**Background**

A university robotics and biomechanics laboratory teaches grasping. Its students need a tendon-driven robotic hand that picks up household objects, either on a small robot arm or standing on a bench. They should see how tendons move a hand, and be able to repair it themselves. A small instrument workshop will build five a year.

**Goals**

- Lift objects of up to 0.3 kg, including bottles and tins 45 to 80 mm across.
- Offer two grips: the whole hand round an object, and a pinch between thumb and one finger for thin things such as a card.
- Adapt to an object's shape without being programmed for it.
- Close fully within 5 s.
- Keep hold of the object when the motor power is cut.
- Show the fingers' tendons, laid out on palm side and back much as in a human finger.

**Constraints**

- Hand at most 250 mm from the palm's wrist edge to the longest fingertip; palm at most 130 mm wide without the thumb.
- Complete unit at most 1.8 kg, so that the arm keeps some capacity.
- Mount to a robot flange to ISO 9409-1-31.5-4-M5, and also stand on a bench without removing what mates with it.
- Run from the laboratory's 12 V, 3 A adapters with 5.5 × 2.1 mm barrel plugs, and take commands over USB.
- Indoor use, 10 to 35 °C.
- A damaged finger must be replaceable with hand tools.
- Materials, bought parts and outside work should come to about 1,500 euros a hand. There is no budget for moulds, and the workshop can't lay up composites.

## Design

**What 0.3 kg asks of a finger**

The payload weighs 3 N. Shared by four fingers, it is 0.74 N at each tip. The long fingers reach 94 mm from the knuckle, so the three joints need about 0.07, 0.04 and 0.02 N m. The thumb stands alone against them: 3 N at 124 mm is 0.37 N m. The pinch is harder, because one fingertip and the thumb must squeeze enough to hold by friction.

**Where the motors go, and how many**

A worm gearmotor holds its grip without power or a brake. With its encoder it is 88 mm long and 25 mm thick, which would more than double the depth of the palm. The motors therefore go into a forearm, and the tendons reach the hand through sheaths.

One motor for each of the six closing tendons would be easy to control. But a gearmotor weighs 168 g, and four more than two would bring the estimated 1,350 g to 2.02 kg, over the limit. They would also eat into the cost aim. A single motor can't choose between the two grips. Two motors can, if something shares their travel among the tendons.

**One spring, two grips**

That something is a coil spring, 28 mm across with 12 coils, held between two carriages on rods. Each closing tendon is tied to a coil, and a tendon on coil k takes k/12 of carriage A's travel and the rest from B. Little, ring and middle fingers sit near B; index and thumb sit near A.

With both carriages back 45 mm, the whole hand closes. With A back 45 mm and B back 10 mm, the index tendon is drawn 43 mm and the little finger's 13 mm: a pinch, with the other fingers part closed.

Each closing tendon also has its own spring in line, of 1.0 to 2.4 N/mm. A digit that has met the object then stretches its spring while the others go on closing. This is how the hand adapts to a shape without joint sensors.

**Torque from spool to fingertip**

In a full grasp of a 90 mm cylinder, carriage B carries an estimated 100 N of tendon pull and 34 N of spring preload (20 mm × 1.68 N/mm), with 8 N more for friction. On the spool's 4.85 mm cord radius, 142 N asks 0.69 N m. The gearmotor is rated at 0.7 N m, so there is almost no reserve and the rods must be greased. The bridges limit current so that a stall stays at 0.84 N m, or 173 N in the cord.

A flexor then gets an estimated 33 N or more. Its mean arms are 8, 5.5 and 3 mm, and at a friction of 0.1 about 63 % of the pull arrives. Less the return spring's 10.6 N on arms of 4.3, 4.3 and 2.5 mm, the joints keep about 0.12, 0.07 and 0.04 N m, above what they need round 90 mm.

The thumb's flexor stands 21 mm off its base joint. With the little finger's in-line spring it would get 33 N, and with the same losses that is 0.44 N m, or 0.35 after its return tendon. This falls just short of 0.37, so the full payload couldn't hang on the thumb's tip alone. The thumb's own spring is therefore a tenth stiffer, with 22.75 coils instead of 25: 36 N gives 0.48 N m, or 0.39 after the return tendon. In a pinch the softer spring would already take motor A to its rated 0.7 N m, and 3 N more on the thumb's tendon asks about 0.71. That is over the rating, so the motor's maker must allow it for short pulls, or a stronger motor go in.

**Fingers that close from the knuckle outward**

A finger should wrap an object, not curl its tip first, so the longest arm is at the knuckle. Steel pins of 1 mm hold the flexor at the distances that give these arms. Pulleys alone wouldn't do: an 8 mm arm takes one of 17 mm, in links 15 mm deep.

Each link before the tip is one resin print, 17 mm wide, with a tongue at one end and a fork at the other. Bores are reamed after printing, since 5 mm ball bearings need true seats. The axles are 2 mm steel, and aluminium pulleys idle in the tongues. Printed shoulders stop the joints.

The tendons lie in open grooves. On the back, an extensor hood of cords and sliding pins follows the human layout. Its outboard pulleys need a knuckle axle 26 mm long, which sets the finger pitch at 26.5 mm.

**A thumb that moves two ways**

The thumb must flex against the fingers and also sway sideways. Two crossed axles would need two forks and four bearing seats in a row. Instead, two bought ferrite ellipsoids, 42 × 15.2 mm, roll on each other. Their long and short curvatures give both motions at one contact, and the tendons press them together. Two crossed polypropylene flexures stop them from sliding or twisting. Brass cups in milled aluminium bars hold the magnets' tips.

The base, linkage, hull and tip are PLA prints. The end fork is milled aluminium, since its slender cheeks carry the bearings and the stops.

Bare plastic tips would hold only about 0.17 kg in a pinch. Index and thumb therefore have pads of 1 mm rubber sheet, let in flush and glued. The index's is 12 × 14 mm. The thumb's covers the whole face of its tip, and its edges are ground to the tip's rounding.

**Palm, wrist and forearm**

The palm is a 7 mm PLA plate over a 10 mm deep back tray, with the fingers' sheaths between them. PLA is cheap and stiff, and softens only near 55 °C. The fingers' blocks are screwed to the tray between ribs.

A hollow nylon bracket holds the hand at a fixed lean of 45 degrees. The forearm is a 1.5 mm aluminium channel with bent rails. Its nose, carriages and post are sintered nylon, bought in, because their tubes, sleeves and shelf would need supports in other prints. The shell is 1.2 mm of the same nylon, as composites are ruled out.

A milled adapter under the centre of mass carries the robot flange's spigot, dowel and holes. Feet of 10 mm keep the studs that hold it 1.5 mm off the bench.

**Sheaths, cords and wires**

Twelve PA66 sheaths, 2 mm outside and 0.8 inside, leave the nose: six that pull and six that return. A pulling sheath bears on its whole end face, 14 MPa at 38 N and 34 at a blocked index's 90 N (it yields at 55), in a brass adjuster that takes up slack. The hand has no electrics. In the forearm, one board drives both motors, with a six-wire lead to each. A rocker switch cuts motor power and leaves the logic alive.

**Assembly and service**

The drive is built on the open channel: return rack, nose, rods, carriages and coupling spring, post, motors, board. The wrist follows. Fingers are completed on their blocks and screwed to the tray; then come the thumb, the sheaths and the palm. Tendons are tied with the hand open, and the shell, feet and adapter come last.

To change a finger, the user takes off the shell, the thumb's rubber band and the palm, unties its tendons and undoes four screws.

**Check against the brief**

- 0.3 kg in a grasp, objects of 45 to 80 mm: not met on paper. Round 90 mm the thumb has 0.39 N m for the 0.37 it needs, but each millimetre of further closing costs its tendon 1.6 N, or 0.02 N m, so at 45 mm it should fall short. It needs a stiffer spring, and motor A more torque; these and the fingers' pull at 45 mm have to be worked out, then tested.
- 0.3 kg in a pinch: to be tested. From an estimated 52 N of tendon pull, the index tip gives 52 × 0.63 × 3/27 = 3.6 N, less about 0.8 N for its return spring, and the thumb an estimated 3.3 N or more. At bare plastic's friction of 0.3 on two faces the weaker 2.8 N would hold about 0.17 kg. On the rubber pads 0.3 kg takes a friction of 3 / (2 × 2.8) = 0.54. At 0.6, which I expect of clean, dry rubber, they hold 2 × 2.8 × 0.6 = 3.4 N, or 0.34 kg. They will wear.
- Two grips, adapting to shape: to be tested.
- Closing in 5 s: 46 mm of cord takes 3.0 s at 30 rpm unloaded; under load, to be tested.
- Grip without power: the worms should hold; to be tested.
- Visible tendons in the human layout: met, by open grooves and the hood.
- Length: met, 220 mm of 250. Palm width: met, about 115 mm of 130.
- Mass: 1,350 g estimated; to be tested on the scales.
- Robot flange and bench: met, with a 20 mm spigot, 5 mm dowel and four plain holes for M5 screws on 31.5 mm, all clear of the bench.
- Supply: met; two motors at 0.58 A and the logic's 0.05 A draw 1.21 A of 3 A. Commands over USB: to be tested.
- Indoor temperature: not shown. PLA's creep in the thumb's base, under a grip held at 35 °C, is to be tested.
- Finger replaced with hand tools: met, as four M2.5 screws hold each block.
- Cost: not costed; the 1,500 euros stay open until parts and outside work are quoted. Two motors, printed parts and stock bearings serve it, and nothing needs a mould.

Some weak spots stay open. The 1 mm pins cost pull and wear the line, whose life must be tested before release. The tips of the other three fingers stay bare plastic. A load that bends a free finger shut meets only its return spring. The thumb's base has little reserve, above all with the palm up, so its rubber band must stay at 0.5 N, and its load in that position be worked out.

design.py (build123d, millimetres) builds the pieces and their assembly, and ends with product, the parts list, where each made piece names the folder of its shop programs. Its other words: bodies: what moves as one, the first standing still; joins: how the copies of a body hold; joints: a tree, each at 0 in the pose drawn; stops: copies that meet at the end of a range; loops: pins that close a linkage; couples: gears, screws, belts and cables; springs: their two ends; cables: drawn only; order: each copy with the way it comes from, and how far; show: about six seconds of the product at work; carries: the load of its use; yearly: how many are made in a year; spec: the ratings, loads, sizes and flows of such a product; drives: what moves each axis; tools: tool points with their payload; harnesses: wires and cables with their ends, holds and runs, cut to length. Part 1 of 3:

FILE: design.py
"""The TU Hand: four tendon fingers and a rolling thumb, closed by two motors through one coil spring."""
from functools import cache
from math import acos, atan2, copysign, cos, degrees, hypot, pi, radians, sin, sqrt, tan

from build123d import *


# ---- Fingers. In every link x runs along the axle, y toward the tip, z toward the palm's side.
LINK_W, LINK_H, LINK_ROUND, RIDGE_BEVEL = 17, 15, 3, 1.8
EYE_R, EYE_PLAY, RIDGE_LAP, RIDGE_EASE = 5.7, 0.3, 1.5, 0.8
FORK_GAP, TONGUE_W, PULLEY_SLOT = 12, 11.2, 4.2
THRUST_D, THRUST_H, AXLE_LEAD_IN = 3.2, 0.3, 2.3  # bears on the inner rings
GROOVE_W, BACK_FLOOR, PALM_FLOOR = 2.6, 2.7, 1.7
PROXIMAL, SHORT_PROXIMAL, MIDDLE, TIP, SHORT_TIP = 40, 34, 27, 27, 23.5
HOOD_Z, HOOD_SLOT_H, HOOD_SLOT_END = -3.3, 3.2, 7.2
PROXIMAL_SLOT, MIDDLE_SLOT, SLIP_ANCHOR = 10.5, 6.8, (5.2, -5.6)
HOOD_PIN_D, HOOD_PIN_L, HOOD_CLIP_X, HOOD_DOME = 2.9, 24, 8.7, 0.7
HOOD_SHOE_T, HOOD_SHOE_L, HOOD_SHOE_W, HOOD_EYE = 3, 5, 13, 1
HOOD_CORD_X, HOOD_NECK_D, HOOD_NECK_W = 10.8, 1.7, 0.8  # the grooves for the side cords
PIN_D, PIN_L, LONG_PIN_L = 1, 16, 20
# The flexor runs under steel pins (so far from the axle, so far toward the palm), which give it its longest arm at the knuckle
# and its shortest at the tip: the finger closes from the knuckle outward, and wraps what it meets.
KNUCKLE_PIN, MCP_GUIDE, PIP_GUIDE, DIP_GUIDE = (-9, 5.3), (10, 6), (6.4, 4.2), (7, 3)
FLEXOR_ARMS = (8, 5.5, 3)  # their means over the ranges of MCP, PIP and DIP: a finger takes up 27
BACK_ANCHOR, PALM_ANCHOR = (6.8, -4.2), (7.5, 4.4)
TIP_ROWS = [(-1, 17, 13.4), (3, 17.4, 14.4), (7, 18, 15.2), (11, 18.4, 15.8), (15, 18.5, 16)]  # y, width, depth
TIP_FULL, TIP_GROOVE, NAIL_T, NAIL_W, NAIL_FROM, NAIL_BED = 2.7, 1.6, 0.8, 12, 4, 0.4
GRIP_T, INDEX_PAD, INDEX_PAD_ROUND, INDEX_PAD_AT = 1, (12, 14), 5, (17.5, 3)  # rubber, let in flush; y of the index pad's middle, and a z below its whole bed
AXLE_D, END_AXLE_L, MID_AXLE_L, KNUCKLE_AXLE_L = 2, 16, 23, 26
MID_CLIP_X, KNUCKLE_CLIP_X = 8.6, 11.6
BEARING_D, BEARING_W, RACE_IN, RACE_OUT = 5, 2.5, 3.1, 3.9  # MR52ZZ
PULLEY_D, PULLEY_W, PULLEY_BORE = 10, 3.8, 2.1
OUTBOARD_D, OUTBOARD_W, OUTBOARD_X, OUTBOARD_DISH = 11, 3, 10.3, 8
PULLEY_GROOVE_R, PULLEY_GROOVE, EDGE = 1, 0.9, 0.2
END_GROOVE_W, END_GROOVE_D = 1.6, 4.6  # the end joint's pulley
SMALL_CLIP, LARGE_CLIP = (1.5, 4, 0.4), (2.3, 6, 0.6)  # DIN 6799: groove, outside, thickness
KNUCKLE_L, KNUCKLE_TOP, KNUCKLE_FLOOR, BAND_EYE, PORT_D = 14, 6.8, 3.2, (-10, 1.5), 1.4
SLIP_EYE, SPLICE_SPARE = (-13, -9), 2  # y where a side slip's eye begins and ends; how far its splice stays in the block with the finger shut
PLUG_W, PLUG_T, PLUG_L, PLUG_SLOT, PLUG_Z = 16, 6, 15, 4, -1.2
BLOCK_W, BLOCK_L, BLOCK_BACK, BLOCK_FRONT, REBATE, REBATE_L = 21, 30, -6.5, 6, 2, 24
BLOCK_SCREWS = [(-5, -11), (5, -11)]
HEEL_SCREWS, HEEL_NUT_Z, NUT_SLOT = [(-6, -25), (6, -25)], -3, (5.2, 2.2)  # the second row, into nuts that slide in from the block's end
FLEXOR_IN, FLEXOR_OUT, EXTENSOR_Z, SOCKET_L = -0.5, 4, -4.3, 4
FINGER_PITCH, FIRST_FINGER, KNUCKLE_Z = 26.5, -34, -8
MCP_RANGE, PIP_RANGE, DIP_RANGE = (0, 95), (0, 90), (-10, 90)
FINGERS = {  # seat: where the knuckle leaves its block; hood: its two sliding pins; pose: MCP, PIP, DIP
    "little": dict(seat=104, splay=13, proximal=SHORT_PROXIMAL, hood=(15.5, 13), pose=(75, 25, 66), links=("Pale short proximal link", "Pale middle link", "Short fingertip")),
    "ring": dict(seat=108, splay=9, proximal=PROXIMAL, hood=(18, 11.5), pose=(90, 5, 21), links=("Pale proximal link", "Middle link", "Fingertip")),
    "middle": dict(seat=112, splay=4, proximal=PROXIMAL, hood=(20, 9.5), pose=(88, 4, -10), links=("Proximal link", "Middle link", "Fingertip")),
    "index": dict(seat=100, splay=0, proximal=SHORT_PROXIMAL, hood=(15.5, 10), pose=(55, 7, -6), links=("Short proximal link", "Middle link", "Pale fingertip")),
}
TENDON_D, SHEATH_D, SHEATH_SEAT, CORD_D, BAND_D, CORD_HOLE = 0.4, 2, 2.1, 0.7, 1.6, 1.2
# The sheaths are natural PA66 tube, and bear with their whole end face: 14 MPa at 38 N, 34 at the blocked index's 90 N; they yield at 55.
SHEATH_BORE, FERRULE_D, FERRULE_L = 0.8, 3.5, 5
KNOT_TAIL, PAYLOAD = [(0, 0.5, -8), (1.5, 2.5, -9.8), (4.5, 5, -9.5), (6, 8, -8.2)], 0.3
PULLEY_ARM, END_ARM, UNDER_PIN = PULLEY_D / 2 - PULLEY_GROOVE + TENDON_D / 2, (END_GROOVE_D + TENDON_D) / 2, (PIN_D + TENDON_D) / 2
FIT, GLUE, PRESS, METAL_PRESS = 0.2, 0.1, 0.02, 0.01  # play of printed seats, bond line, interference of reamed seats in plastic and in metal

# ---- Palm. x runs toward the thumb, y from the wrist, z out of the palm's face.
LEAN, WRIST_Z = 45, 82
PALM_T, TAB_W, TRAY_BACK, TRAY_FLOOR, TRAY_WALL = 7, 46, -17, -14.5, 2
PALM_ULNAR = [(-23, 13), (-30, 17), (-37.5, 27), (-44, 39), (-49, 52), (-51, 64), (-51, 73.5)]
PALM_RADIAL = [(23, 25), (27, 31), (34, 37.5), (43, 47), (53, 58), (57, 69.5)]  # beyond the third point
TRAY_ULNAR = [(-18, 0, 2.5), (-26, 9, 3.5), (-43, 29, 5), (-51, 45, 4.5), (-54.5, 60, 4.5), (-55, 76, 4.5), (-52.5, FINGERS["little"]["seat"], 3)]  # x, y, wall
TRAY_RADIAL = [(26, 29), (33, 38), (42.5, 47.5), (54, 58), (59, 70)]
TOOTH_W, TOOTH_L = 5, 12
PALM_POCKET, PALM_POCKET_AT, PALM_POCKET_SIZE = 4, (-4, 51), (58, 28)
WRIST_SCREWS = [(-8, 22.5), (8, 22.5)]
COMB_SCREWS = [(-20.5, 19.5), (20.5, 19.5), (-12, 28), (6, 29)]
BACK_SCREWS, BOSS_D = [(-42, 56), (-20.75, 69.5), (5.75, 72), (29, 66)], 7
TRAY_RIBS, TRAY_RIB_W = [[(-20.75, 101), (-20.75, 69.5), (-18.5, 52)], [(5.75, 105), (5.75, 72), (-7, 35)], [(32.25, 97), (32.25, 70), (9, 35)]], 5  # between blocks and sheaths
COMB_W, COMB_FROM, COMB_TO, COMB_WAYS, COMB_WAY = 47, 16, 32, (-16.2, 0, 16.2), 4.4
COMB_PLACES, COMB_LEVELS = dict(zip(FINGERS, (COMB_WAYS[0] - 1, COMB_WAYS[0] + 1, *COMB_WAYS[1:]))), (-10.8, -13)  # x and z of the sheaths in it
TRAY_MOUTH = TRAY_ULNAR[0][0] + TRAY_ULNAR[0][2] + SHEATH_D / 2
SHEATH_LEADS = dict(finger=(40, 16), thumb=(35, 40), crossing=(60, 28))  # how far a sheath keeps its way from the nose, and to the hand

# ---- Thumb. x runs along the magnets, y toward the tip, z the way it flexes.
THUMB_AT, THUMB_TURN = (68, 16, -14), (0, 58, 175)  # it stands out of the palm and flexes against the fingers
MAGNET_A, MAGNET_B = 21.02, 7.6
FOCUS = sqrt(MAGNET_A**2 - MAGNET_B**2)
METACARPAL, THUMB_PROXIMAL, THUMB_DISTAL, MP_FLEX, MP_SIDE = 52.9, 40.3, 30.7, 15, -10
ROLL, ROLL_RANGE, SWAY, IP_RANGE = 12, 12.5, 8.75, (-11, 107.5)  # it sways so far each way, and stands fully abducted
MAGNET_PITCH = 2 * hypot(MAGNET_A * sin(radians(SWAY / 2)), MAGNET_B * cos(radians(SWAY / 2)))
CUP_D, CUP_FROM, CUP_TO, CUP_PLAY = 11.7, 18.5, 25.5, 0.05  # the rims of two cups meet at each end of the sway
CUP_APEX = hypot(MAGNET_A, MAGNET_B) + CUP_PLAY  # of the 90 degree cone that the magnet's tip turns in
BAR_L, BAR_W, BAR_T, BAR_WINDOW, BAR_WAIST, BAR_ROUND, BAR_TAP = 61, 26, 5, 20, 0.5, 3.5, 5
ROCKER_L, ROCKER_H = 4, MAGNET_B - CUP_PLAY
FLEXURE_T, FLEXURE_W, FLEXURE_FOOT, FLEXURE_SCREWS, FLEXURE_HOLE = 5, 4, (21.9, 31), (24, 28.5), 2.1
NOTCH_T, NOTCH_L, NOTCH_R = 0.6, 5.2, 1  # 8.75 degrees strain a notch by 1.1 %
SIDE_PORT, FLEXOR_PORT, EXTENSOR_PORT = (28, -4.5), 21, -8  # x and z of adductor and abductor, z of the other two
THUMB_ARMS = (40, 5.4, 56)  # of the flexor for both rolls and at the IP, and of the adductor for both notches: they take up 28.6 and 8.6
SADDLE_W, SADDLE_Z, BASE_DEPTH, HORN_W, HORN_Z, HORN_DEPTH = 20, 12.5, 16, 6, 24, 12
BASE_SCREWS, BASE_EDGE, BASE_ARM_T = [(28, 41), (19, 57), (48, 57)], 4.5, 4
BASE_RIB, BASE_RIB_W = [(27, 56), (54, 38)], 12  # its ends in the palm's plane
BASE_RIB_SIDE = [(0, TRAY_BACK), (17, TRAY_BACK), (31, -43), (21, -46), (0, -24)]  # it arches behind the tie bars
BASE_NECK, BASE_NECK_W = [(1, 12), (22, 34)], 16  # from the saddle's floor to the rib
HULL_ROWS = [(7.5, 46, 28.5), (16, 42, 27), (28, 31, 24), (42, 22.5, 21)]  # y, width, depth
HULL_KNEE, HULL_END_ROWS, HULL_WALL, HULL_FULL = (20, 20), [(12, 19.5, 19.5), (24, 19.5, 19)], 1.5, 2.4
HULL_MOUTH, PLUG_END, GUIDE_WINDOW = HULL_ROWS[0][0], 14, (28, 44)
HULL_SEAM = [(10, 18.8, 18.8), (14, 21.4, 21.2), (18, 18.8, 18.6)]  # the bead beyond its knee
HULL_SCREWS, HULL_SCREW_Y, HULL_SCREW_L, HULL_SCREW_PAD = [(-8, -14, 9), (-18.5, -10, 39)], 11, 6.5, 4.6  # x, z and tilt
FORK_H, FORK_FLOOR, SPIGOT_D, SPIGOT_L, SPIGOT_PORT = 16, -10.1, 10, 4.8, 2.6
GUIDE_SEATS = {FLEXOR_PORT: 9, EXTENSOR_PORT: HULL_MOUTH}  # y of the floor that each tendon guide stands on in the linkage
SOCKET_FLOOR, PORT_FLARE = FORK_FLOOR - 1.2, 2.4  # the guides' other ends stand on the floor of the fork's socket
FORK_BASE = HULL_END_ROWS[-1][0] - THUMB_PROXIMAL
PAD_W, PAD_L, PAD_H, PAD_ROUND, PAD_TILT, PAD_SET_BACK, NECK_H = 19, 17.5, 20, 4.5, -15, 2.5, 14
PAD = Pos(0, THUMB_DISTAL - (PAD_L + PAD_ROUND) / 2, -PAD_SET_BACK) * Rot(PAD_TILT, 0, 0)
FORK_STOP, PAD_HEEL = EYE_R, (5, 1.8)
BAND_KNOT, BAND_HOLE = (-47.5, 73), 2  # the rubber band's end is knotted inside the back plate, beside the little finger's block
BAND_ON_HAND = [(*BAND_KNOT, TRAY_FLOOR + BAND_D), (*BAND_KNOT, TRAY_BACK), (-52, 73, TRAY_BACK - 1), (-56, 73.5, TRAY_BACK), (-55.8, 78, -PALM_T), (-49, 79.5, 1.5), (-40, 77, 4)]
BAND_ON_HULL = [(s * x, 25, s * z) for s in (1, -1) for x, z in ((14.5, -9), (8, -12.4), (-8, -12.4), (-14.5, -9), (-17.8, 0))]  # a closed loop

# ---- Wrist and forearm
BRACKET_W, CHEEK_T, STUD, LOCK_BOLT = 28, 4, (43, 87), (48, 70)
BRACKET_FACE = (12, 33)
BRACKET_OUTLINE = [(-2, 126), (47, 112), (67, 105), (70, 97), (57, 90), (55, 64), (41, 64), (32, 94)]
BRACKET_BOSS, BRACKET_BOSS_D, BRACKET_BOSS_H, BRACKET_BOSS_HOLE = (52, 104), 12, 3, 5
BRACKET_ROOM, BRACKET_WALL = [(3, 121), (46, 109), (65, 102.5), (66, 98.5), (55, 93), (49, 95), (35, 96), (22, 102.5), (8, 116.5)], 2.5
STUD_L, STUD_END, WASHER_D, WASHER_T = 70, -41, 12, 1
FOOT_D, FOOT_H, CHASSIS_T, CHASSIS_FROM = 14, 10, 1.5, 66  # the feet keep the flange adapter off the bench
DECK, RAIL_TOP, RAIL_ROUND = FOOT_H + CHASSIS_T, 32, 4  # the chassis is a channel: both its edges are bent up as rails
# The tool's side of ISO 9409-1-31.5-4-M5 (spigot 20 h7, dowel 5, four plain holes), under the centre of mass.
FLANGE_Y, FLANGE_PCD, FLANGE_PILOT, FLANGE_SPIGOT, FLANGE_PIN, FLANGE_HEAD_HOLE = 168, 31.5, 19.99, 3, (5, 8), 10
ADAPTER_T, ADAPTER_HUB, ADAPTER_BORE, ADAPTER_ARM, ADAPTER_ROUND, ADAPTER_LEAD_IN = 4, 46, 14, 14, 6, 0.5
ADAPTER_STUDS, ADAPTER_STUD = [(s * 33, t * 22) for s in (-1, 1) for t in (-1, 1)], (4, 10)
ARM_W, ARCH_FULL, SHELL_WALL, NOSE_Y, NOSE_T = 86, 0.56, 1.2, 80, 6
NOSE_BACK, RAIL_X = NOSE_Y + NOSE_T, ARM_W / 2 - CHASSIS_T
SHELL_ROWS = [(NOSE_BACK, 92, 72), (108, 98, 76), (186, 145, 99), (273, 146, 112), (400, 128, 104)]  # y, crown, shoulder
CREST_W, CREST_H = 8, 2  # the seam that stands along its crown
ARM_END = SHELL_ROWS[-1][0]
RAIL_END = ARM_END - 4 * CHASSIS_T
PEG_AT, PEG_D, PEG_L = (38, 72), 4, 4  # the shell's front end plugs into the nose
INLET_W, INLETS = 8, [(x, 262, 80) for x in (-25, -13, 13, 25)] + [(x, 362, 44) for x in (-6, 6)]  # air slots in the floor: x, y, length
VENTS, VENT, OUTLETS, OUTLET = [(y, 22.5) for y in range(250, 380, 38)], (30, 7), range(66, 110, 8), (50, 4)  # and in the rails and the back
CHEEK_OUTLINE = [(NOSE_Y, 70), (54, 62), (38, 62), (26, 82), (36, 95), (58, 95), (NOSE_Y, 89)]
NOSE_SCREWS, SOLE_H, INSERT_HOLE_L = [(0, 92), (0, 130)], 7.5, 6
FRAME_Y, FRAME_T, RAIL_SCREW_Z = 136, 2.5, 26.5  # the nose's second wall
FRAME_OUTLINE = [(17, DECK), (17, 21.5), (RAIL_X, 21.5), (RAIL_X, 31), (29, 61), (8, 63)]  # its right half, over the return rack
RAIL_SCREWS = (NOSE_BACK - 1, FRAME_Y - 1.5)

# The coupling spring has 20 N/mm a coil. A tendon tied to coil k is drawn by k/12 of carriage A's travel and by the rest of
# carriage B's: B closes the three ulnar fingers, A pinches with index and thumb, both together make the grasp.
# Each tendon has a spring of its own in line, so that a digit which has met the work holds no other back.
SPRING_D, SPRING_WIRE, SPRING_COILS, SPRING_L, SPRING_FREE, SPRING_Z = 28, 2.4, 12, 112, 132, 45  # its preload helps motor A to pinch
SPRING_R, SPRING_PITCH = (SPRING_D - SPRING_WIRE) / 2, (SPRING_L - 2 * SPRING_WIRE) / SPRING_COILS
STROKE, DRAWN, HOME_Y = 46, 20, 160  # of each carriage; how far both stand back; carriage B's seat with the hand open
SPRING_Y, FIRST_COIL = HOME_Y + DRAWN, 120  # whole coils lie so many degrees round from +x
TIES = {  # the coil, the adjuster's place about the spring's axis, and the spring in line
    "little": (1, (-27, 17), "Short flexor spring"), "ring": (1 + 2 / 3, (-11, -24), "Flexor spring"), "middle": (2 + 1 / 3, (28, -1), "Flexor spring"),
    "index": (11 + 1 / 4, (27, 17), "Index spring"), "thumb": (10 + 1 / 2, (11, -24), "Thumb spring"), "adductor": (10 + 5 / 6, (-28, -1), "Adductor spring"),
}
TIE_D, TIE_L, TIE_BORE, TIE_NECK_D, TIE_NECK_W = 4.5, 3.5, 2.55, 3.5, 1.6  # the sleeve that holds a knot on its coil
LINE_SPRINGS = {  # outside, wire, coils, free length, and length as drawn, which leaves its line just taut with the hand open
    "Flexor spring": (10.5, 1.3, 27, 49, 56.6), "Short flexor spring": (10.5, 1.3, 25, 46.5, 51.3),
    "Thumb spring": (10.5, 1.3, 22.75, 43.5, 48.3),  # a tenth stiffer, so that the thumb's tip bears the payload alone
    "Index spring": (10.5, 1.5, 30, 58.5, 71.5), "Adductor spring": (9, 1.1, 30, 45, 66),
}
STEEL_G = 81500  # N/mm2
GIVE = dict(MCP=8, PIP=11, DIP=5, flexion=8, IP=11, adduction=13)  # the newtons that a tendon gains before each joint starts
LINE_HOME, GUIDE_FROM, GUIDE_PLAY, GUIDE_WALL = 12, 9, 0.3, 1  # a line spring's front end and its guide tube, behind the adjuster's seat
ADJUSTER_HEAD, ADJUSTER_HEAD_L, ADJUSTER_L, ADJUSTER_NECK, ADJUSTER_OUT = 7, 5, 14, 2, 6
ADJUSTER_BORE, ADJUSTER_FLARE, ADJUSTER_FLOOR, ADJUSTER_BOSS, ADJUSTER_PROUD = 1.5, 2.4, 2, 10, 1.5
LANE_PITCH, LANE_MIDDLE, RETURN_Z = 7.2, 29.6, DECK + 4.5
LANES = [s * LANE_MIDDLE + k * LANE_PITCH for s in (-1, 1) for k in (-1, 0, 1)]
RACK_W, RACK_FROM, RACK_BAY, RACK_TO, RACK_TOP, RACK_BORE, RACK_SLIT = 22.8, 87, 127, 217, DECK + 8.8, 6, 2
RACK_SCREWS = [(s * 14, y) for s in (-1, 1) for y in (199, 211)]
SHUTTLE_D, SHUTTLE_L, SHUTTLE_Y, SHUTTLE_STOP, SHUTTLE_EYE = 5.4, 7, 106, 89, 1.5
BLADE_T, BLADE_W, BLADE_L, BLADE_NOTCH, HOOK_AT, HOOK_RAKE = 1.8, 5, 5.5, 1, 3, 25  # what a return spring hooks into
RETURN_D, RETURN_WIRE, RETURN_L, RETURN_FREE, RETURN_LEAST = 5.5, 0.6, 95, 48, 83  # 0.175 N/mm: 6.3 N or more with the hand open
ABDUCTOR_COILS, ABDUCTOR_FREE = 74, 54  # the abductor's is softer (6.2 to 7.5 N), so that the adductor overcomes it to the end of the sway
ROD_D, ROD_X, ROD_Z, ROD_L, ROD_SEAT, ROD_FROM = 4, 8, 24, 250, 6, 85  # greased
COLLAR_D, COLLAR_L, COLLAR_SCREW = 8, 5, (2.5, 3)  # DIN 705
CARRIAGE_T, HUB_D, HUB_NOTCH, SPOKE_W, SPOKE_L, SLEEVE_D, SLEEVE_OUT, PILOT_L, PILOT_WALL = 10, 23, 5, 6, 18, 8, 37, 5, 2
NECK_W, TOE_Z, CARRIAGE_ROUND = 14, -24, 0.9  # the carriage's web up to the rods, and its toe
HOME_STOP, HOME_STOP_SCREWS = (9, 26, 14.5), [(0, HOME_Y + SPRING_L - y) for y in (6, 21)]  # width, length, height
SPOKES, LASHING_R = (90, 210, 330), (8.5, 15.5)  # degrees, and radii of the holes that bind the spring's end coil
CORD_X, CORD_Z, CORD_WINDOW, CORD_PIN = 4.9, 4, (5.2, 3), (3, 14)  # the drive cords run inside the spring, next to its axis
IDLER_D, IDLER_W, IDLER_GROOVE, IDLER_RACES, IDLER_PIN = 13, 6, 1, (6.7, 10), (4, 24)  # V624ZZ
IDLER_R, IDLER_GAP, IDLER_GUARD, KEEL_T, KEEL_TOP, BUFFER = 6, 0.3, 16.6, 3, 89, 8
IDLER = (94, SPRING_Z + CORD_Z - IDLER_R)
POST_Y, POST_T, POST_W, POST_TOE, POST_WINDOW = ROD_FROM + ROD_L - ROD_SEAT, 8, 52, 18, (30, 34)
POST_SCREWS = [(s * 22, POST_Y + y) for s in (-1, 1) for y in (4 - POST_TOE, POST_T / 2)]
TENSION_X, TENSION_L, TENSION_SET, TENSION_TRAVEL, PLAIN_WASHER = 20.5, 16, 1, 5, 0.5  # a screw jacks each motor back, by 10 mm of cord in all
SHELF_Z, SHELF_T, SHELF_FROM, SHELF_WINDOW = 76, 3, POST_Y - 62, (34, 48)
BOARD_W, BOARD_L, BOARD_T, BOARD_Y, BOARD_Z = 60, 66, 1.6, POST_Y - 28, 83
BOARD_HOLES = [(s * 22, t * 29) for s in (-1, 1) for t in (-1, 1)]
USB_Y, USB_WINDOW = BOARD_Y - 14, (14, 11)
GEARBOX_W, GEARBOX_T, GEARBOX_ENDS, CAN_D, CAN_L, ENCODER_D, ENCODER_L = 32, 25, (-15, 31), 24.4, 31, 21, 11  # JGY-370
MOTOR_HOLES, SHAFT_D, SHAFT_L, SHAFT_FLAT, SHAFT_IN = [(s * 9, y) for s in (-1, 1) for y in (-9, 24)], 6, 13, 2.5, 20
MOUNT_T, MOUNT_TOP, MOUNT_FOOT, MOUNT_HOLE_IN, MOUNT_HOLE_X, MOUNT_BORE = 3, 39, 22, 15, 10, 9
SPOOL_D, SPOOL_CORE, SPOOL_L, SPOOL_HUB, SPOOL_TRACK, SPOOL_RIB, SPOOL_GAP = 18, 9, 11, 5.2, 2, 0.8, 0.5
SPOOL_TRACKS, SPOOL_WRAP = (SPOOL_HUB, SPOOL_HUB + SPOOL_TRACK + SPOOL_RIB), 900  # where the returning and the pulling end's tracks begin; degrees of cord on both
SPOOL_SCREW, KNOT_R, KNOT_HOLE, KNOT_WELL = SPOOL_HUB / 2, 5.6, 2, (3.5, 3.5)
CORD_R = (SPOOL_CORE + CORD_D) / 2
MOTOR_X, MOTOR_Y, MOTOR_Z = 15.5, POST_Y + POST_T + TENSION_SET + GEARBOX_W / 2, SPRING_Z + CORD_Z - CORD_R
TIE_X, TIE_Y, TIE_SLOT, MOUNT_WINDOW_Y, MOUNT_WINDOW = 10, 34, (6, 4), 13.5, (18, 10)
PANEL_W, PANEL_TOP, PANEL_Z, SWITCH_X, JACK_X, SWITCH_HOLE, JACK_HOLE = 60, 42, 30, -12, 12, (19.2, 13), 8.2
SHELL_SCREWS = [(s * 35, y) for s in (-1, 1) for y in (224, 386)]
FEET = [(s * 32, y) for s in (-1, 1) for y in (CHASSIS_FROM + 8, POST_Y - 7)]
CLEAR = {2: 2.4, 2.5: 2.9, 3: 3.4, 4: 4.5, 5: 5.5}  # ISO 273, medium
PILOT = {2.2: 1.7, 2.9: 2.3}  # for tapping screws
INSERT = {2: 3, 3: 4, 4: 5, 5: 6}  # holes for heat-set inserts

HAND = Pos(0, 0, WRIST_Z) * Rot(90 + LEAN, 0, 0)
THUMB_SEAT = Pos(*THUMB_AT) * Rot(0, 0, THUMB_TURN[0]) * Rot(THUMB_TURN[1], 0, 0) * Rot(0, THUMB_TURN[2], 0)
KNEE = Pos(0, METACARPAL, 0) * Rot(MP_FLEX, 0, 0) * Rot(0, 0, MP_SIDE)
SWAYED = Rot(0, 0, SWAY / 2) * Pos(0, MAGNET_PITCH, 0) * Rot(0, 0, SWAY / 2)  # the upper tie bar, seen from the lower
LOWER_BAR = HAND * THUMB_SEAT * Rot(ROLL, 0, 0)
SEATS = {name: (FIRST_FINGER + k * FINGER_PITCH, f["seat"]) for k, (name, f) in enumerate(FINGERS.items())}
COIL = Pos(0, SPRING_Y, SPRING_Z) * Rot(0, -FIRST_COIL, 0) * Rot(-90, 0, 0)
STANDING = (Align.CENTER, Align.CENTER, Align.MIN)
HANGING = (Align.CENTER, Align.CENTER, Align.MAX)
SIDES = (-1, 1)


# ---------------------------------------------------------------- Features that many pieces share
def point(frame, x=0, y=0, z=0):
    return (frame * Pos(x, y, z)).position


def way(frame, x=0, y=0, z=0):
    return (point(frame, x, y, z) - frame.position).normalized()


def polar(r, angle, about=(0, 0)):
    return about[0] + r * cos(radians(angle)), about[1] + r * sin(radians(angle))


def boss(d, start, end, mode=Mode.ADD):
    """A round boss from one point to another, on the part being built."""
    run = Vector(end) - Vector(start)
    add(Solid.make_cylinder(d / 2, run.length, Plane(start, z_dir=run)), mode=mode)


def bore(d, start, end):
    boss(d, start, end, Mode.SUBTRACT)


def countersink(d, mouth, inward):
    add(Solid.make_cone(d / 2, 0, d / 2, Plane(mouth, z_dir=inward)), mode=Mode.SUBTRACT)


def outline(*corners, mode=Mode.ADD):
    """A polygon in the sketch being built, whichever way round its corners are listed."""
    area = sum(a[0] * b[1] - b[0] * a[1] for a, b in zip(corners, corners[1:] + corners[:1]))
    return Polygon(*(corners if area > 0 else corners[::-1]), align=None, mode=mode)


def oval(frame, width, depth, full):
    """A section across the frame's y; full is 2 for an ellipse, more for a squarer one."""
    bulge = lambda v: copysign(abs(round(v, 9)) ** (2 / full), v)
    turns = [2 * pi * (k + 0.5) / 16 for k in range(16)]
    points = [point(frame, width / 2 * bulge(sin(t)), 0, depth / 2 * bulge(cos(t))) for t in turns]
    return Wire([Edge.make_spline(points, periodic=True, parameters=list(range(17)))])


def link_section():
    """Bevelled on the back, rounded on the palm's side."""
    with BuildSketch() as section:
        Rectangle(LINK_W, LINK_H)
        fillet(section.vertices().group_by(Axis.Y)[-1], LINK_ROUND)
        chamfer(section.vertices().group_by(Axis.Y)[0], RIDGE_BEVEL)
    return Plane.XZ * section.sketch


def cut_tongue():
    """A link's near end: two lugs round the pulley, with the axle's bore."""
    extrude(Plane.YZ.offset(TONGUE_W / 2) * disc(EYE_R + EYE_PLAY), amount=EYE_R, mode=Mode.SUBTRACT)
    extrude(Plane.YZ.offset(-TONGUE_W / 2) * disc(EYE_R + EYE_PLAY), amount=-EYE_R, mode=Mode.SUBTRACT)
    extrude(Plane.YZ * disc(THRUST_D / 2), amount=TONGUE_W / 2 + THRUST_H, both=True)
    extrude(Plane.YZ * disc(EYE_R + EYE_PLAY), amount=PULLEY_SLOT / 2, both=True, mode=Mode.SUBTRACT)
    bore(AXLE_D - PRESS, (-LINK_W, 0, 0), (LINK_W, 0, 0))
    countersink(AXLE_LEAD_IN, (TONGUE_W / 2 + THRUST_H, 0, 0), (-1, 0, 0))


def cut_fork(y):
    """A link's far end: two cheeks, each with a bearing seat."""
    bore(2 * (EYE_R + EYE_PLAY), (-FORK_GAP / 2, y, 0), (FORK_GAP / 2, y, 0))
    bore(BEARING_D - PRESS, (-LINK_W, y, 0), (LINK_W, y, 0))
    for s in SIDES:
        add(Solid.make_cone(BEARING_D / 2 + EDGE, BEARING_D / 2 - EDGE, 2 * EDGE, Plane((s * LINK_W / 2, y, 0), z_dir=(-s, 0, 0))), mode=Mode.SUBTRACT)


def disc(r):
    return Face(Wire.make_circle(r))


# ---------------------------------------------------------------- Fingers
def guide_pins(length):
    near, (y, z) = (PIP_GUIDE, DIP_GUIDE) if length == MIDDLE else (MCP_GUIDE, PIP_GUIDE)
    return [near, (length - y, z)]


def cut_grooves(palm_floor, back_floor, length):
    """For the flexor and the extensor."""
    with BuildSketch(Plane.XZ, mode=Mode.PRIVATE) as grooves:
        for s, floor in ((1, palm_floor), (-1, back_floor)):
            with Locations((0, s * LINK_H / 2)):
                RectangleRounded(GROOVE_W, LINK_H - 2 * floor, 0.8)
    extrude(grooves.sketch, amount=length, both=True, mode=Mode.SUBTRACT)


def phalanx(length, slot_from, *anchors):
    """The ridges on its back stop extension, the mitres on its front stop flexion."""
    half = LINK_H / 2
    with BuildPart() as link:
        with BuildSketch(Plane.YZ):
            outline((-RIDGE_LAP, RIDGE_EASE - half), (RIDGE_LAP, -half), (length - RIDGE_LAP - RIDGE_EASE, -half), (length - RIDGE_LAP, RIDGE_EASE - half),
                    (length - RIDGE_LAP, 0), (length, 0), (length - half, half), (half, half), (0, 0), (-RIDGE_LAP, 0))
            with Locations((0, 0), (length, 0)):
                Circle(EYE_R)
        extrude(amount=LINK_W, both=True)
        extrude(link_section(), amount=2 * length, both=True, mode=Mode.INTERSECT)
        cut_tongue()
        cut_fork(length)
        cut_grooves(PALM_FLOOR, BACK_FLOOR, length)
        with BuildSketch(Plane.YZ):
            with Locations(((slot_from + length - HOOD_SLOT_END) / 2, HOOD_Z)):
                RectangleRounded(length - HOOD_SLOT_END - slot_from, HOOD_SLOT_H, 0.3)
            with Locations(*guide_pins(length), *anchors):
                Circle((PIN_D + GLUE) / 2)
        extrude(amount=LINK_W, both=True, mode=Mode.SUBTRACT)
    return link.part


@cache
def make_proximal_link():
    return phalanx(PROXIMAL, PROXIMAL_SLOT)


@cache
def make_short_proximal_link():
    return phalanx(SHORT_PROXIMAL, PROXIMAL_SLOT)


@cache
def make_middle_link():
    return phalanx(MIDDLE, MIDDLE_SLOT, SLIP_ANCHOR)


@cache
def tip_body(length, grow=0.0):
    """The fingertip's domed skin, or one that lies so much outside it."""
    y, w, h = TIP_ROWS[-1]
    rows = [(y0, w0 + 2 * grow, h0 + 2 * grow) for y0, w0, h0 in TIP_ROWS]
    for angle in (15, 32, 49, 65, 78, 87):
        along, across = (abs(v) ** (2 / TIP_FULL) for v in polar(1, 90 - angle))
        rows.append((y + (length - y + grow) * along, (w + 2 * grow) * across, (h + 2 * grow) * across))
    return Solid.make_loft([oval(Pos(0, y0, 0), w0, h0, TIP_FULL) for y0, w0, h0 in rows])


def nail_bed(length, depth):
    """All that lies within a nail's outline, from so far under the fingertip's skin outward."""
    with BuildPart(mode=Mode.PRIVATE) as bed:
        with BuildSketch(Plane.XY.offset(-TIP_GROOVE - NAIL_BED)):
            with Locations((0, NAIL_FROM)):
                RectangleRounded(NAIL_W, length + 2 * NAIL_T - NAIL_FROM, 0.4 * NAIL_W, align=(Align.CENTER, Align.MIN))
        extrude(amount=-LINK_H)
        add(tip_body(length, -depth), mode=Mode.SUBTRACT)
    return bed.part


def distal_phalanx(length):
    heel = [point(Rot(-DIP_RANGE[0], 0, 0), 0, -RIDGE_LAP, z) for z in (0, -LINK_H)]
    with BuildPart() as tip:
        with BuildSketch(Plane.YZ):
            outline(*[(p.Y, p.Z) for p in heel], (2 * length, -LINK_H), (2 * length, LINK_H), (LINK_H, LINK_H), (0, 0))
        extrude(amount=LINK_W, both=True)
        add(tip_body(length), mode=Mode.INTERSECT)
        add(nail_bed(length, NAIL_BED), mode=Mode.SUBTRACT)
        boss(2 * EYE_R, (-TONGUE_W / 2, 0, 0), (TONGUE_W / 2, 0, 0))
        cut_tongue()
        with BuildSketch():  # the pulley shows through its back
            RectangleRounded(PULLEY_SLOT, PULLEY_D, 1)
        extrude(amount=-LINK_H, mode=Mode.SUBTRACT)
        with BuildSketch(Plane.YZ):  # the groove along its back, and the wells where the tendons cross and are knotted
            floor = TIP_ROWS[-1][2] / 2 - TIP_GROOVE
            with BuildLine():
                Spline((BACK_ANCHOR[0], BACK_ANCHOR[1]), (TIP_ROWS[-1][0], -floor), (length - 5, -floor + 1), (length, -TIP_GROOVE))
                Polyline((length, -TIP_GROOVE), (length, -LINK_H), (-EYE_R, -LINK_H), (-EYE_R, BACK_ANCHOR[1]), BACK_ANCHOR)
            make_face()
            outline((0, BACK_ANCHOR[1]), BACK_ANCHOR, PALM_ANCHOR, (PALM_ANCHOR[0] + TIP_GROOVE, LINK_H), (0, LINK_H))
            with Locations(BACK_ANCHOR, PALM_ANCHOR):
                Circle(TIP_GROOVE)
        extrude(amount=GROOVE_W / 2, both=True, mode=Mode.SUBTRACT)
        for y, z in (BACK_ANCHOR, PALM_ANCHOR):
            bore(PIN_D + GLUE, (-LINK_W, y, z), (LINK_W, y, z))
    return tip.part


@cache
def make_fingertip():
    return distal_phalanx(TIP)


def make_short_fingertip():
    return distal_phalanx(SHORT_TIP)


def index_pad_bed(depth):
    """All that lies within the outline of the index's rubber pad, from so far under the fingertip's skin outward."""
    y, z = INDEX_PAD_AT
    with BuildPart(mode=Mode.PRIVATE) as bed:
        with BuildSketch(Plane.XY.offset(z)):
            with Locations((0, y)):
                RectangleRounded(*INDEX_PAD, INDEX_PAD_ROUND)
        extrude(amount=LINK_H)
        add(tip_body(TIP, -depth), mode=Mode.SUBTRACT)
    return bed.part


def make_index_fingertip():
    with BuildPart() as tip:
        add(make_fingertip())
        add(index_pad_bed(GRIP_T), mode=Mode.SUBTRACT)
    return tip.part


def make_index_pad():
    with BuildPart() as pad:
        add(index_pad_bed(GRIP_T - GLUE / 2))
        add(tip_body(TIP), mode=Mode.INTERSECT)
    return pad.part


def make_nail():
    with BuildPart() as nail:
        add(nail_bed(TIP, NAIL_BED - GLUE / 2))
        add(tip_body(TIP, NAIL_T - NAIL_BED), mode=Mode.INTERSECT)
    return nail.part


def knuckle_seat(splay):
    """The block's end face, seen from the knuckle's axle."""
    return Pos(0, -KNUCKLE_L, 0) * Rot(0, 0, -splay)


def slip_eye(side):
    """From the knuckle's back groove out through its side: it leads a side slip onto its outboard pulley."""
    return [(x, y, EXTENSOR_Z) for x, y in zip((0, side * (LINK_W / 2 + TENDON_D)), SLIP_EYE)]


def make_knuckle(splay):
    """The fork of a finger's base joint; its plug stands askew by the finger's splay."""
    seat, half = knuckle_seat(splay), LINK_H / 2
    mitre = -KNUCKLE_TOP / tan(radians(135 - MCP_RANGE[1]))
    with BuildPart() as knuckle:
        with BuildSketch(Plane.YZ):
            outline((-2 * KNUCKLE_L, BLOCK_BACK + FIT), (-RIDGE_LAP, BLOCK_BACK + FIT), (-RIDGE_LAP, 0), (0, 0), (mitre, KNUCKLE_TOP), (-2 * KNUCKLE_L, KNUCKLE_TOP))
            outline((-RIDGE_LAP, -half + 2 * EYE_PLAY), (-RIDGE_LAP, 0), (mitre, BLOCK_BACK + FIT))
            Circle(EYE_R)
        extrude(amount=LINK_W, both=True)
        extrude(link_section(), amount=3 * KNUCKLE_L, both=True, mode=Mode.INTERSECT)
        split(bisect_by=Plane(seat.position, z_dir=way(seat, y=1)))
        cut_fork(0)
        with BuildSketch(Plane(seat).offset(PLUG_Z)):
            with Locations(*[(s * (PLUG_W + PLUG_SLOT) / 4, 1 - PLUG_L / 2) for s in SIDES]):
                RectangleRounded((PLUG_W - PLUG_SLOT) / 2, PLUG_L + 2, 1)
            with Locations(*BLOCK_SCREWS):
                Circle(CLEAR[2.5] / 2, mode=Mode.SUBTRACT)
        extrude(amount=PLUG_T / 2, both=True)
        cut_grooves(KNUCKLE_FLOOR, KNUCKLE_FLOOR, 2 * KNUCKLE_L)
        for d, (y, z) in ((CORD_HOLE, BAND_EYE), (PIN_D + GLUE, KNUCKLE_PIN)):
            bore(d, (-LINK_W, y, z), (LINK_W, y, z))
        for s in SIDES:
            bore(CORD_HOLE, *slip_eye(s))
    return knuckle.part


def make_metacarpal():
    with BuildPart() as block:
        with BuildSketch(Plane.XY.offset(BLOCK_BACK)):
            RectangleRounded(BLOCK_W, BLOCK_L, 1.5, align=(Align.CENTER, Align.MAX))
            with Locations(*BLOCK_SCREWS):
                Circle(CLEAR[2.5] / 2, mode=Mode.SUBTRACT)
        extrude(amount=BLOCK_FRONT - BLOCK_BACK)
        chamfer(block.faces().sort_by(Axis.Z)[-1].outer_wire().edges(), 0.8)
        with Locations(*[(s * BLOCK_W / 2, 0, BLOCK_FRONT) for s in SIDES]):
            Box(2 * REBATE, 2 * REBATE_L, 3 * REBATE, mode=Mode.SUBTRACT)
        with Locations((0, 0, PLUG_Z)):  # the screws draw its walls onto the plug
            Box(PLUG_W + FIT, 2 * (PLUG_L + FIT), PLUG_T + FIT / 2, mode=Mode.SUBTRACT)
        for d, depth, inlet, outlet in ((FERRULE_D + GLUE, FERRULE_L, FLEXOR_IN, FLEXOR_OUT), (SHEATH_SEAT, SOCKET_L, EXTENSOR_Z, EXTENSOR_Z)):
            bore(d, (0, -BLOCK_L, inlet), (0, depth - BLOCK_L, inlet))
            bore(PORT_D, (0, depth - BLOCK_L - 0.5, inlet), (0, 0.5, outlet))
        width, height = NUT_SLOT
        with BuildSketch(Plane.XY.offset(HEEL_NUT_Z)):
            with Locations(*HEEL_SCREWS):
                RegularPolygon(width / 2, 6, major_radius=False, rotation=90)
                Rectangle(width, BLOCK_L, align=(Align.CENTER, Align.MAX))
        extrude(amount=height, mode=Mode.SUBTRACT)
        for x, y in HEEL_SCREWS:
            bore(CLEAR[2.5], (x, y, BLOCK_BACK), (x, y, HEEL_NUT_Z + 2 * height))
    return block.part


def make_ferrule():
    """Caps a pulling sheath where it ends in a printed piece; its floor stands on z = 0."""
    with BuildPart() as ferrule:
        Cylinder(FERRULE_D / 2, FERRULE_L, align=STANDING)
        chamfer(ferrule.edges().filter_by(GeomType.CIRCLE), EDGE)
        Hole(SHEATH_BORE / 2)
        bore(SHEATH_SEAT, (0, 0, FERRULE_L), (0, 0, FERRULE_L - SOCKET_L))
        countersink(SHEATH_BORE + 2 * EDGE, (0, 0, 0), (0, 0, 1))
    return ferrule.part


def pulley(d, width, hole, hub):
    """Where the hub is narrower than the rim, both faces are dished."""
    with BuildPart() as wheel:
        with BuildSketch(Plane.XZ) as section:
            for inner, across in ((hole, hub), (OUTBOARD_DISH, width)):
                with Locations(((d + inner) / 4, 0)):
                    Rectangle((d - inner) / 2, across)
            columns = section.vertices().group_by(Axis.X)
            chamfer(columns[0] + columns[-1], EDGE)
            with Locations((d / 2 - PULLEY_GROOVE + PULLEY_GROOVE_R, 0)):
                Circle(PULLEY_GROOVE_R, mode=Mode.SUBTRACT)
        revolve(axis=Axis.Z)
    return wheel.part


def make_joint_pulley():
    return pulley(PULLEY_D, PULLEY_W, PULLEY_BORE, PULLEY_W)


def make_end_pulley():
    """Its deep groove keeps both tendons close to the end joint's axle."""
    with BuildPart() as wheel:
        with BuildSketch(Plane.XZ) as section:
            with Locations(((PULLEY_D + PULLEY_BORE) / 4, 0)):
                Rectangle((PULLEY_D - PULLEY_BORE) / 2, PULLEY_W)
            chamfer(section.vertices(), EDGE)
            with Locations((PULLEY_D / 2, 0)):
                Rectangle(PULLEY_D - END_GROOVE_D, END_GROOVE_W, mode=Mode.SUBTRACT)
        revolve(axis=Axis.Z)
    return wheel.part


def make_outboard_pulley():
    return pulley(OUTBOARD_D, OUTBOARD_W, BEARING_D - METAL_PRESS, BEARING_W)


def grooved_pin(d, length, clip_x, clip):
    groove, _, thick = clip
    with BuildPart() as pin:
        with BuildSketch(Plane.XZ) as section:
            Rectangle(d / 2, length, align=(Align.MIN, Align.CENTER))
            chamfer(section.vertices().group_by(Axis.X)[-1], EDGE)
            with Locations(*[(d / 2, s * (clip_x + thick / 2)) for s in SIDES]):
                Rectangle(d - groove, thick + 0.1, mode=Mode.SUBTRACT)
        revolve(axis=Axis.Z)
    return pin.part


def make_knuckle_axle():
    return grooved_pin(AXLE_D, KNUCKLE_AXLE_L, KNUCKLE_CLIP_X, SMALL_CLIP)


def make_middle_axle():
    return grooved_pin(AXLE_D, MID_AXLE_L, MID_CLIP_X, SMALL_CLIP)


def make_hood_pin():
    """Its flat middle slides in the link's slot. The slip is threaded through the eye along that shoe and knotted over its back,
    in the link's open groove; the side cords are tied in the necks behind its domed ends."""
    groove, _, thick = LARGE_CLIP
    with BuildPart() as pin:
        with BuildSketch(Plane.XZ) as section:
            Rectangle(HOOD_PIN_D / 2, HOOD_PIN_L, align=(Align.MIN, Align.CENTER))
            fillet(section.vertices().group_by(Axis.X)[-1], HOOD_DOME)
            for x, d, width in ((HOOD_CLIP_X + thick / 2, groove, thick + 0.1), (HOOD_CORD_X, HOOD_NECK_D, HOOD_NECK_W)):
                with Locations(*[(HOOD_PIN_D / 2, s * x) for s in SIDES]):
                    Rectangle(HOOD_PIN_D - d, width, mode=Mode.SUBTRACT)
        revolve(axis=Axis.Z)
        Box(HOOD_SHOE_T, HOOD_SHOE_L, HOOD_SHOE_W)
        bore(HOOD_EYE, (0, -HOOD_SHOE_L, 0), (0, HOOD_SHOE_L, 0))
        for s in SIDES:
            countersink(HOOD_EYE + 3 * EDGE, (0, s * HOOD_SHOE_L / 2, 0), (0, -s, 0))
    return pin.part


# ---------------------------------------------------------------- Palm
def make_palm():
    ends = [(x, y - BLOCK_L - 0.5) for x, y in SEATS.values()]
    teeth = []
    for (x0, y0), (x1, y1) in zip(ends, ends[1:]):
        x, top = (x0 + x1) / 2, max(y0, y1) + TOOTH_L
        teeth += [(x - TOOTH_W / 2, y0), (x - TOOTH_W / 2, top - TOOTH_W / 2), (x, top), (x + TOOTH_W / 2, top - TOOTH_W / 2), (x + TOOTH_W / 2, y1)]
    with BuildPart() as palm:
        with BuildSketch():
            with BuildLine():
                Polyline(PALM_ULNAR[0], (-TAB_W / 2, 0), (TAB_W / 2, 0), PALM_RADIAL[0])
                Spline(*PALM_RADIAL)
                Polyline(PALM_RADIAL[-1], *teeth[::-1], PALM_ULNAR[-1])
                Spline(*PALM_ULNAR[::-1])
            make_face()
        extrude(amount=PALM_T, dir=(0, 0, -1))
        with BuildSketch(Plane.XY.offset(-PALM_T)):  # room for the sheaths to fan out
            with Locations(PALM_POCKET_AT):
                RectangleRounded(*PALM_POCKET_SIZE, 8)
        extrude(amount=PALM_POCKET, mode=Mode.SUBTRACT)
        with Locations(*WRIST_SCREWS):
            Hole(CLEAR[5] / 2)
        with Locations(*COMB_SCREWS):
            CounterBoreHole(CLEAR[2] / 2, 2.3, 1)
        for x, y in BACK_SCREWS:
            bore(PILOT[2.9], (x, y, -PALM_T), (x, y, -0.8))
    return palm.part


def block_screws(row):
    return [(x + dx, y + dy) for x, y in SEATS.values() for dx, dy in row]


def make_back_plate():
    """Each block is screwed down at both ends, between two ribs or walls; these run back under the palm, which closes the box."""
    seats = list(SEATS.values())
    steps = [((a[0] + b[0]) / 2, y) for a, b in zip(seats, seats[1:]) for y in (a[1], b[1])]

    def plan(inset):
        ulnar = [(x + wall * bool(inset), y) for x, y, wall in TRAY_ULNAR]
        radial = [(x - inset, y + inset / 2) for x, y in TRAY_RADIAL]
        with BuildSketch() as sketch:
            with BuildLine():
                Polyline(ulnar[0], (radial[0][0], 0), radial[0])
                Spline(*radial)
                Polyline(radial[-1], (radial[-1][0], seats[-1][1]), *steps[::-1], ulnar[-1])
                Spline(*ulnar[::-1])
            make_face()
        return sketch.sketch

    with BuildPart() as tray:
        extrude(Plane.XY.offset(TRAY_BACK) * plan(0), amount=-PALM_T - TRAY_BACK, dir=(0, 0, 1))
        extrude(Plane.XY.offset(TRAY_FLOOR) * plan(TRAY_WALL), amount=-TRAY_FLOOR, dir=(0, 0, 1), mode=Mode.SUBTRACT)
        for x, y in BACK_SCREWS + BASE_SCREWS:
            boss(BOSS_D + 1, (x, y, TRAY_FLOOR), (x, y, -PALM_T if (x, y) in BACK_SCREWS else TRAY_FLOOR + 2))
        with BuildSketch(Plane.XY.offset(TRAY_FLOOR)):
            for rib in TRAY_RIBS:
                for a, b in zip(rib, rib[1:]):
                    SlotCenterPoint((Vector(a) + Vector(b)) / 2, b, TRAY_RIB_W)
            add(plan(0), mode=Mode.INTERSECT)
        extrude(amount=-PALM_T - TRAY_FLOOR, dir=(0, 0, 1))
        for places, d in ((block_screws(BLOCK_SCREWS + HEEL_SCREWS), CLEAR[2.5]), (WRIST_SCREWS, CLEAR[5]), (BACK_SCREWS, CLEAR[3]), (BASE_SCREWS, INSERT[3]), ([BAND_KNOT], BAND_HOLE)):
            with Locations(*places):
                Hole(d / 2)
    return tray.part

def make_sheath_comb():
    """Sorts the sheaths into three ways and bears the wrist screws' squeeze."""
    with BuildPart() as comb:
        with BuildSketch(Plane.XY.offset(TRAY_FLOOR)):
            with Locations((0, (COMB_FROM + COMB_TO) / 2)):
                RectangleRounded(COMB_W, COMB_TO - COMB_FROM, 1.5)
            with Locations(*WRIST_SCREWS):
                Circle(CLEAR[5] / 2, mode=Mode.SUBTRACT)
            with Locations(*COMB_SCREWS):
                Circle(PILOT[2.2] / 2, mode=Mode.SUBTRACT)
        extrude(amount=-PALM_T - TRAY_FLOOR)
        with Locations(*[(x, COMB_FROM, TRAY_FLOOR) for x in COMB_WAYS]):
            Box(COMB_WAY, 2 * COMB_TO, COMB_WAY + 1, align=STANDING, mode=Mode.SUBTRACT)
    return comb.part


# ---------------------------------------------------------------- Thumb
@cache
def ellipsoid(grow=0.0):
    half = Edge.make_ellipse(MAGNET_A + grow, MAGNET_B + grow, start_angle=0, end_angle=180)
    return Solid.revolve(Face(Wire([half, Edge.make_line(half @ 1, half @ 0)])), 360, Axis.X)


def make_magnet():
    with BuildPart() as magnet:
        add(ellipsoid())
    return magnet.part


def make_magnet_cup():
    """Along z, measured from the magnet's centre."""
    with BuildPart() as cup:
        with BuildSketch(Plane.XZ):
            outline((CUP_APEX - CUP_FROM, CUP_FROM), (CUP_D / 2, CUP_FROM), (CUP_D / 2, CUP_TO - 0.5), (CUP_D / 2 - 0.5, CUP_TO), (1.5, CUP_TO), (1.5, CUP_APEX - 1.5))
        revolve(axis=Axis.Z)
    return cup.part


def bar_outline():
    """Its waist lets the flexures swing clear."""
    with BuildSketch(mode=Mode.PRIVATE) as plan:
        RectangleRounded(BAR_L, BAR_W, 0.5)
        with Locations(*[(0, s * (BAR_W / 2 - BAR_WAIST + BAR_ROUND)) for s in SIDES]):
            SlotCenterToCenter(2 * FOCUS, 2 * BAR_ROUND, mode=Mode.SUBTRACT)
    return plan.sketch


def bar_window():
    with BuildSketch(mode=Mode.PRIVATE) as plan:
        RectangleRounded(2 * CUP_TO, BAR_WINDOW, BAR_ROUND)
    return plan.sketch


def make_tie_bar():
    """A frame round a magnet: it holds the two cups, a foot of each flexure, and the side tendons' sheaths or knots.
    Its two rockers stand on those of the other bar, so that the stops of the roll don't twist the flexures."""
    with BuildPart() as bar:
        extrude(Plane.XZ.offset(BAR_T / 2) * bar_outline(), amount=-BAR_T / 2 - ROCKER_H)
        extrude(Plane.XZ * bar_window(), amount=ROCKER_H, both=True, mode=Mode.SUBTRACT)
        with Locations(*[(s * (BAR_L + ROCKER_L) / 2, (BAR_T + ROCKER_H) / 2, 0) for s in SIDES]):
            Box(BAR_L, ROCKER_H, BAR_W, mode=Mode.SUBTRACT)
        bore(CLEAR[3], (-BAR_L, 0, 0), (BAR_L, 0, 0))
        for s in SIDES:
            x, z = s * SIDE_PORT[0], SIDE_PORT[1]
            bore(SHEATH_BORE, (x, -BAR_T, z), (x, BAR_T, z))
            bore(SHEATH_SEAT, (x, -BAR_T, z), (x, SOCKET_L - BAR_T / 2, z))
            for x in FLEXURE_SCREWS:
                bore(2, (s * x, 0, s * BAR_W / 2), (s * x, 0, s * (BAR_W / 2 - BAR_TAP)))
                bore(1.6, (s * x, 0, s * BAR_W / 2), (s * x, 0, s * (BAR_W / 2 - BAR_TAP - 1)))
    return bar.part


def flexure_outline():
    """Two feet and a link, with a notch hinge over a focus of each magnet."""
    near, far = Vector(FOCUS, 0), point(SWAYED, -FOCUS)
    link = Plane((near + far) / 2, x_dir=near - far, z_dir=(0, 0, 1)).location
    with BuildSketch(mode=Mode.PRIVATE) as plan:
        with Locations(Pos(sum(FLEXURE_FOOT) / 2, 0), SWAYED * Pos(-sum(FLEXURE_FOOT) / 2, 0)):
            Rectangle(FLEXURE_FOOT[1] - FLEXURE_FOOT[0], BAR_T)
        with Locations(link):
            Rectangle(2 * MAGNET_A - NOTCH_L, FLEXURE_W)
            Rectangle(2 * (MAGNET_A + NOTCH_T) + NOTCH_L, NOTCH_T)
        fillet([v for v in plan.vertices() if abs(point(link.inverse(), *v).Y) < NOTCH_T], NOTCH_R)
    return plan.sketch


def flexure_holes():
    return [point(frame, s * x) for frame, s in ((Location(), 1), (SWAYED, -1)) for x in FLEXURE_SCREWS]


def make_flexure():
    """One on each side of the joint, crossed: the magnets can roll sideways, but not slide, twist or part. It is relaxed with the thumb abducted."""
    with BuildPart() as flexure:
        extrude(flexure_outline(), amount=FLEXURE_T)
        with Locations(*flexure_holes()):
            Hole(FLEXURE_HOLE / 2)
    return flexure.part


def roof(z):
    """How far a saddle's top lies from its magnet's axis: the tie bar meets it at each end of the roll."""
    return (BAR_T / 2 + abs(z) * sin(radians(ROLL_RANGE))) / cos(radians(ROLL_RANGE))


def saddle_section(back, front, depth):
    """Across the magnet, from z = back to z = front; depth is negative under the magnet."""
    with BuildSketch(Plane.YZ, mode=Mode.PRIVATE) as section:
        outline(*[(copysign(roof(z), depth), z) for z in sorted({back, 0, front})], (depth, front), (depth, back))
    return section.sketch


def make_thumb_base():
    """In the palm's coordinates: a saddle with two sheath stops, on an arm that is screwed to the back plate."""
    seat, run = THUMB_SEAT, Vector(BASE_RIB[1]) - Vector(BASE_RIB[0])
    with BuildPart() as base:
        with BuildSketch(Plane.XY.offset(TRAY_BACK)):
            outline(*BASE_SCREWS)
            offset(amount=BASE_EDGE)
            with Locations(*BASE_SCREWS):
                Circle(CLEAR[3] / 2, mode=Mode.SUBTRACT)
        extrude(amount=BASE_ARM_T, dir=(0, 0, -1))
        with BuildSketch(Plane(BASE_RIB[0], x_dir=run, z_dir=(run.Y, -run.X, 0))):
            outline(*BASE_RIB_SIDE)
        extrude(amount=BASE_RIB_W / 2, both=True)
        with BuildSketch(Plane(seat * Pos(0, -roof(HORN_Z), 0) * Rot(90, 0, 0))):
            SlotCenterPoint((Vector(BASE_NECK[0]) + Vector(BASE_NECK[1])) / 2, BASE_NECK[1], BASE_NECK_W)
        extrude(amount=BASE_DEPTH - roof(HORN_Z))
        extrude(seat * saddle_section(-SADDLE_Z, HORN_Z, -BASE_DEPTH), amount=SADDLE_W / 2, both=True)
        add(seat * ellipsoid(GLUE), mode=Mode.SUBTRACT)
        for d, depth, z in ((FERRULE_D + GLUE, FERRULE_L, FLEXOR_PORT), (SHEATH_SEAT, SOCKET_L, EXTENSOR_PORT)):
            bore(d, point(seat, 0, -2 * BASE_DEPTH, z), point(seat, 0, depth - BASE_DEPTH, z))
            bore(CORD_HOLE, point(seat, 0, -BASE_DEPTH, z), point(seat, 0, 0, z))
    return base.part


@cache
def hull_body(wall=0.0):
    """Metacarpal and proximal phalanx in one, bent at the fused MP joint; with a wall, the room inside."""
    half_knee = Pos(0, METACARPAL, 0) * Rot(MP_FLEX / 2, 0, 0) * Rot(0, 0, MP_SIDE / 2)
    rows = [(Pos(0, y - bool(wall and not k) * FIT, 0), w, h) for k, (y, w, h) in enumerate(HULL_ROWS)]
    rows += [(half_knee, *HULL_KNEE)] + [(KNEE * Pos(0, y - bool(wall and k) * 2 * HULL_WALL, 0), w, h) for k, (y, w, h) in enumerate(HULL_END_ROWS)]
    return Solid.make_loft([oval(frame, w - 2 * wall, h - 2 * wall, HULL_FULL) for frame, w, h in rows])


def hull_screws():
    return [Pos(x, HULL_SCREW_Y, z) * Rot(0, 180 + tilt, 0) for x, z, tilt in HULL_SCREWS]


def make_thumb_hull():
    end = HULL_END_ROWS[-1][0]
    with BuildPart() as hull:
        add(hull_body())
        add(Solid.make_loft([oval(KNEE * Pos(0, y, 0), w, h, HULL_FULL) for y, w, h in HULL_SEAM]))
        for seat in hull_screws():
            boss(HULL_SCREW_PAD, seat.position, point(seat, z=-HULL_SCREW_L))
            bore(CLEAR[2], seat.position, point(seat, z=-HULL_SCREW_L))
        add(hull_body(HULL_WALL), mode=Mode.SUBTRACT)
        with BuildSketch():  # a notch for the linkage's horn, and the window that the flexor's guide enters by
            Rectangle(HORN_W + FIT, 2 * (HORN_DEPTH + FIT))
            with Locations((0, sum(GUIDE_WINDOW) / 2)):
                SlotOverall(GUIDE_WINDOW[1] - GUIDE_WINDOW[0], SHEATH_SEAT + FIT, rotation=90)
        extrude(amount=HORN_Z, mode=Mode.SUBTRACT)
        boss(SPIGOT_D - GLUE, point(KNEE, y=end - 1), point(KNEE, y=end + SPIGOT_L))
        for s in SIDES:
            bore(SHEATH_SEAT, point(KNEE, 0, end - 4, s * SPIGOT_PORT), point(KNEE, 0, end + SPIGOT_L, s * SPIGOT_PORT))
    return hull.part


def make_thumb_linkage():
    """Carries the rolling magnet, plugs the hull, and holds the flexor out beyond the flexure."""
    with BuildPart() as linkage:
        with Locations((0, (HULL_MOUTH + PLUG_END) / 2, 0)):
            Box(BAR_L, PLUG_END - HULL_MOUTH, BAR_L)
        add(hull_body(HULL_WALL + GLUE), mode=Mode.INTERSECT)
        extrude(saddle_section(-SADDLE_Z, SADDLE_Z, HULL_MOUTH), amount=SADDLE_W / 2, both=True)
        extrude(saddle_section(0, HORN_Z, HORN_DEPTH), amount=HORN_W / 2, both=True)
        add(ellipsoid(GLUE), mode=Mode.SUBTRACT)
        for z, y in GUIDE_SEATS.items():
            bore(CORD_HOLE, (0, 0, z), (0, PLUG_END, z))
            bore(SHEATH_SEAT, (0, y, z), (0, PLUG_END, z))
        for seat in hull_screws():
            bore(PILOT[2.2], seat.position, point(seat, z=-HULL_SCREW_L - 1))
    return linkage.part


def make_thumb_fork():
    """The square corners of its cheeks stop extension, the floor of its slot stops flexion. Its socket shuts the two tendon guides in."""
    with BuildPart() as fork:
        with BuildSketch(Plane.YZ) as side:
            with Locations((FORK_BASE, 0)):
                Rectangle(FORK_STOP - FORK_BASE, FORK_H, align=(Align.MIN, Align.CENTER))
            fillet(side.vertices().group_by(Axis.X)[-1].sort_by(Axis.Y)[-1], EYE_R)
            Circle((BEARING_D - METAL_PRESS) / 2, mode=Mode.SUBTRACT)
        extrude(amount=LINK_W / 2, both=True)
        chamfer(fork.faces().sort_by(Axis.X)[-1].inner_wires()[0].edges(), EDGE)
        Box(FORK_GAP, -2 * FORK_FLOOR, FORK_H, mode=Mode.SUBTRACT)
        bore(SPIGOT_D, (0, FORK_BASE, 0), (0, SOCKET_FLOOR, 0))
        for s in SIDES:
            bore(CORD_HOLE, (0, FORK_BASE, s * SPIGOT_PORT), (0, FORK_FLOOR, s * SPIGOT_PORT))
            countersink(PORT_FLARE, (0, FORK_FLOOR, s * SPIGOT_PORT), (0, -1, 0))
    return fork.part


def thumb_anchors():
    return [point(PAD, 0, 3 - PAD_L / 2, s * (PAD_H / 2 - 4)) for s in SIDES]
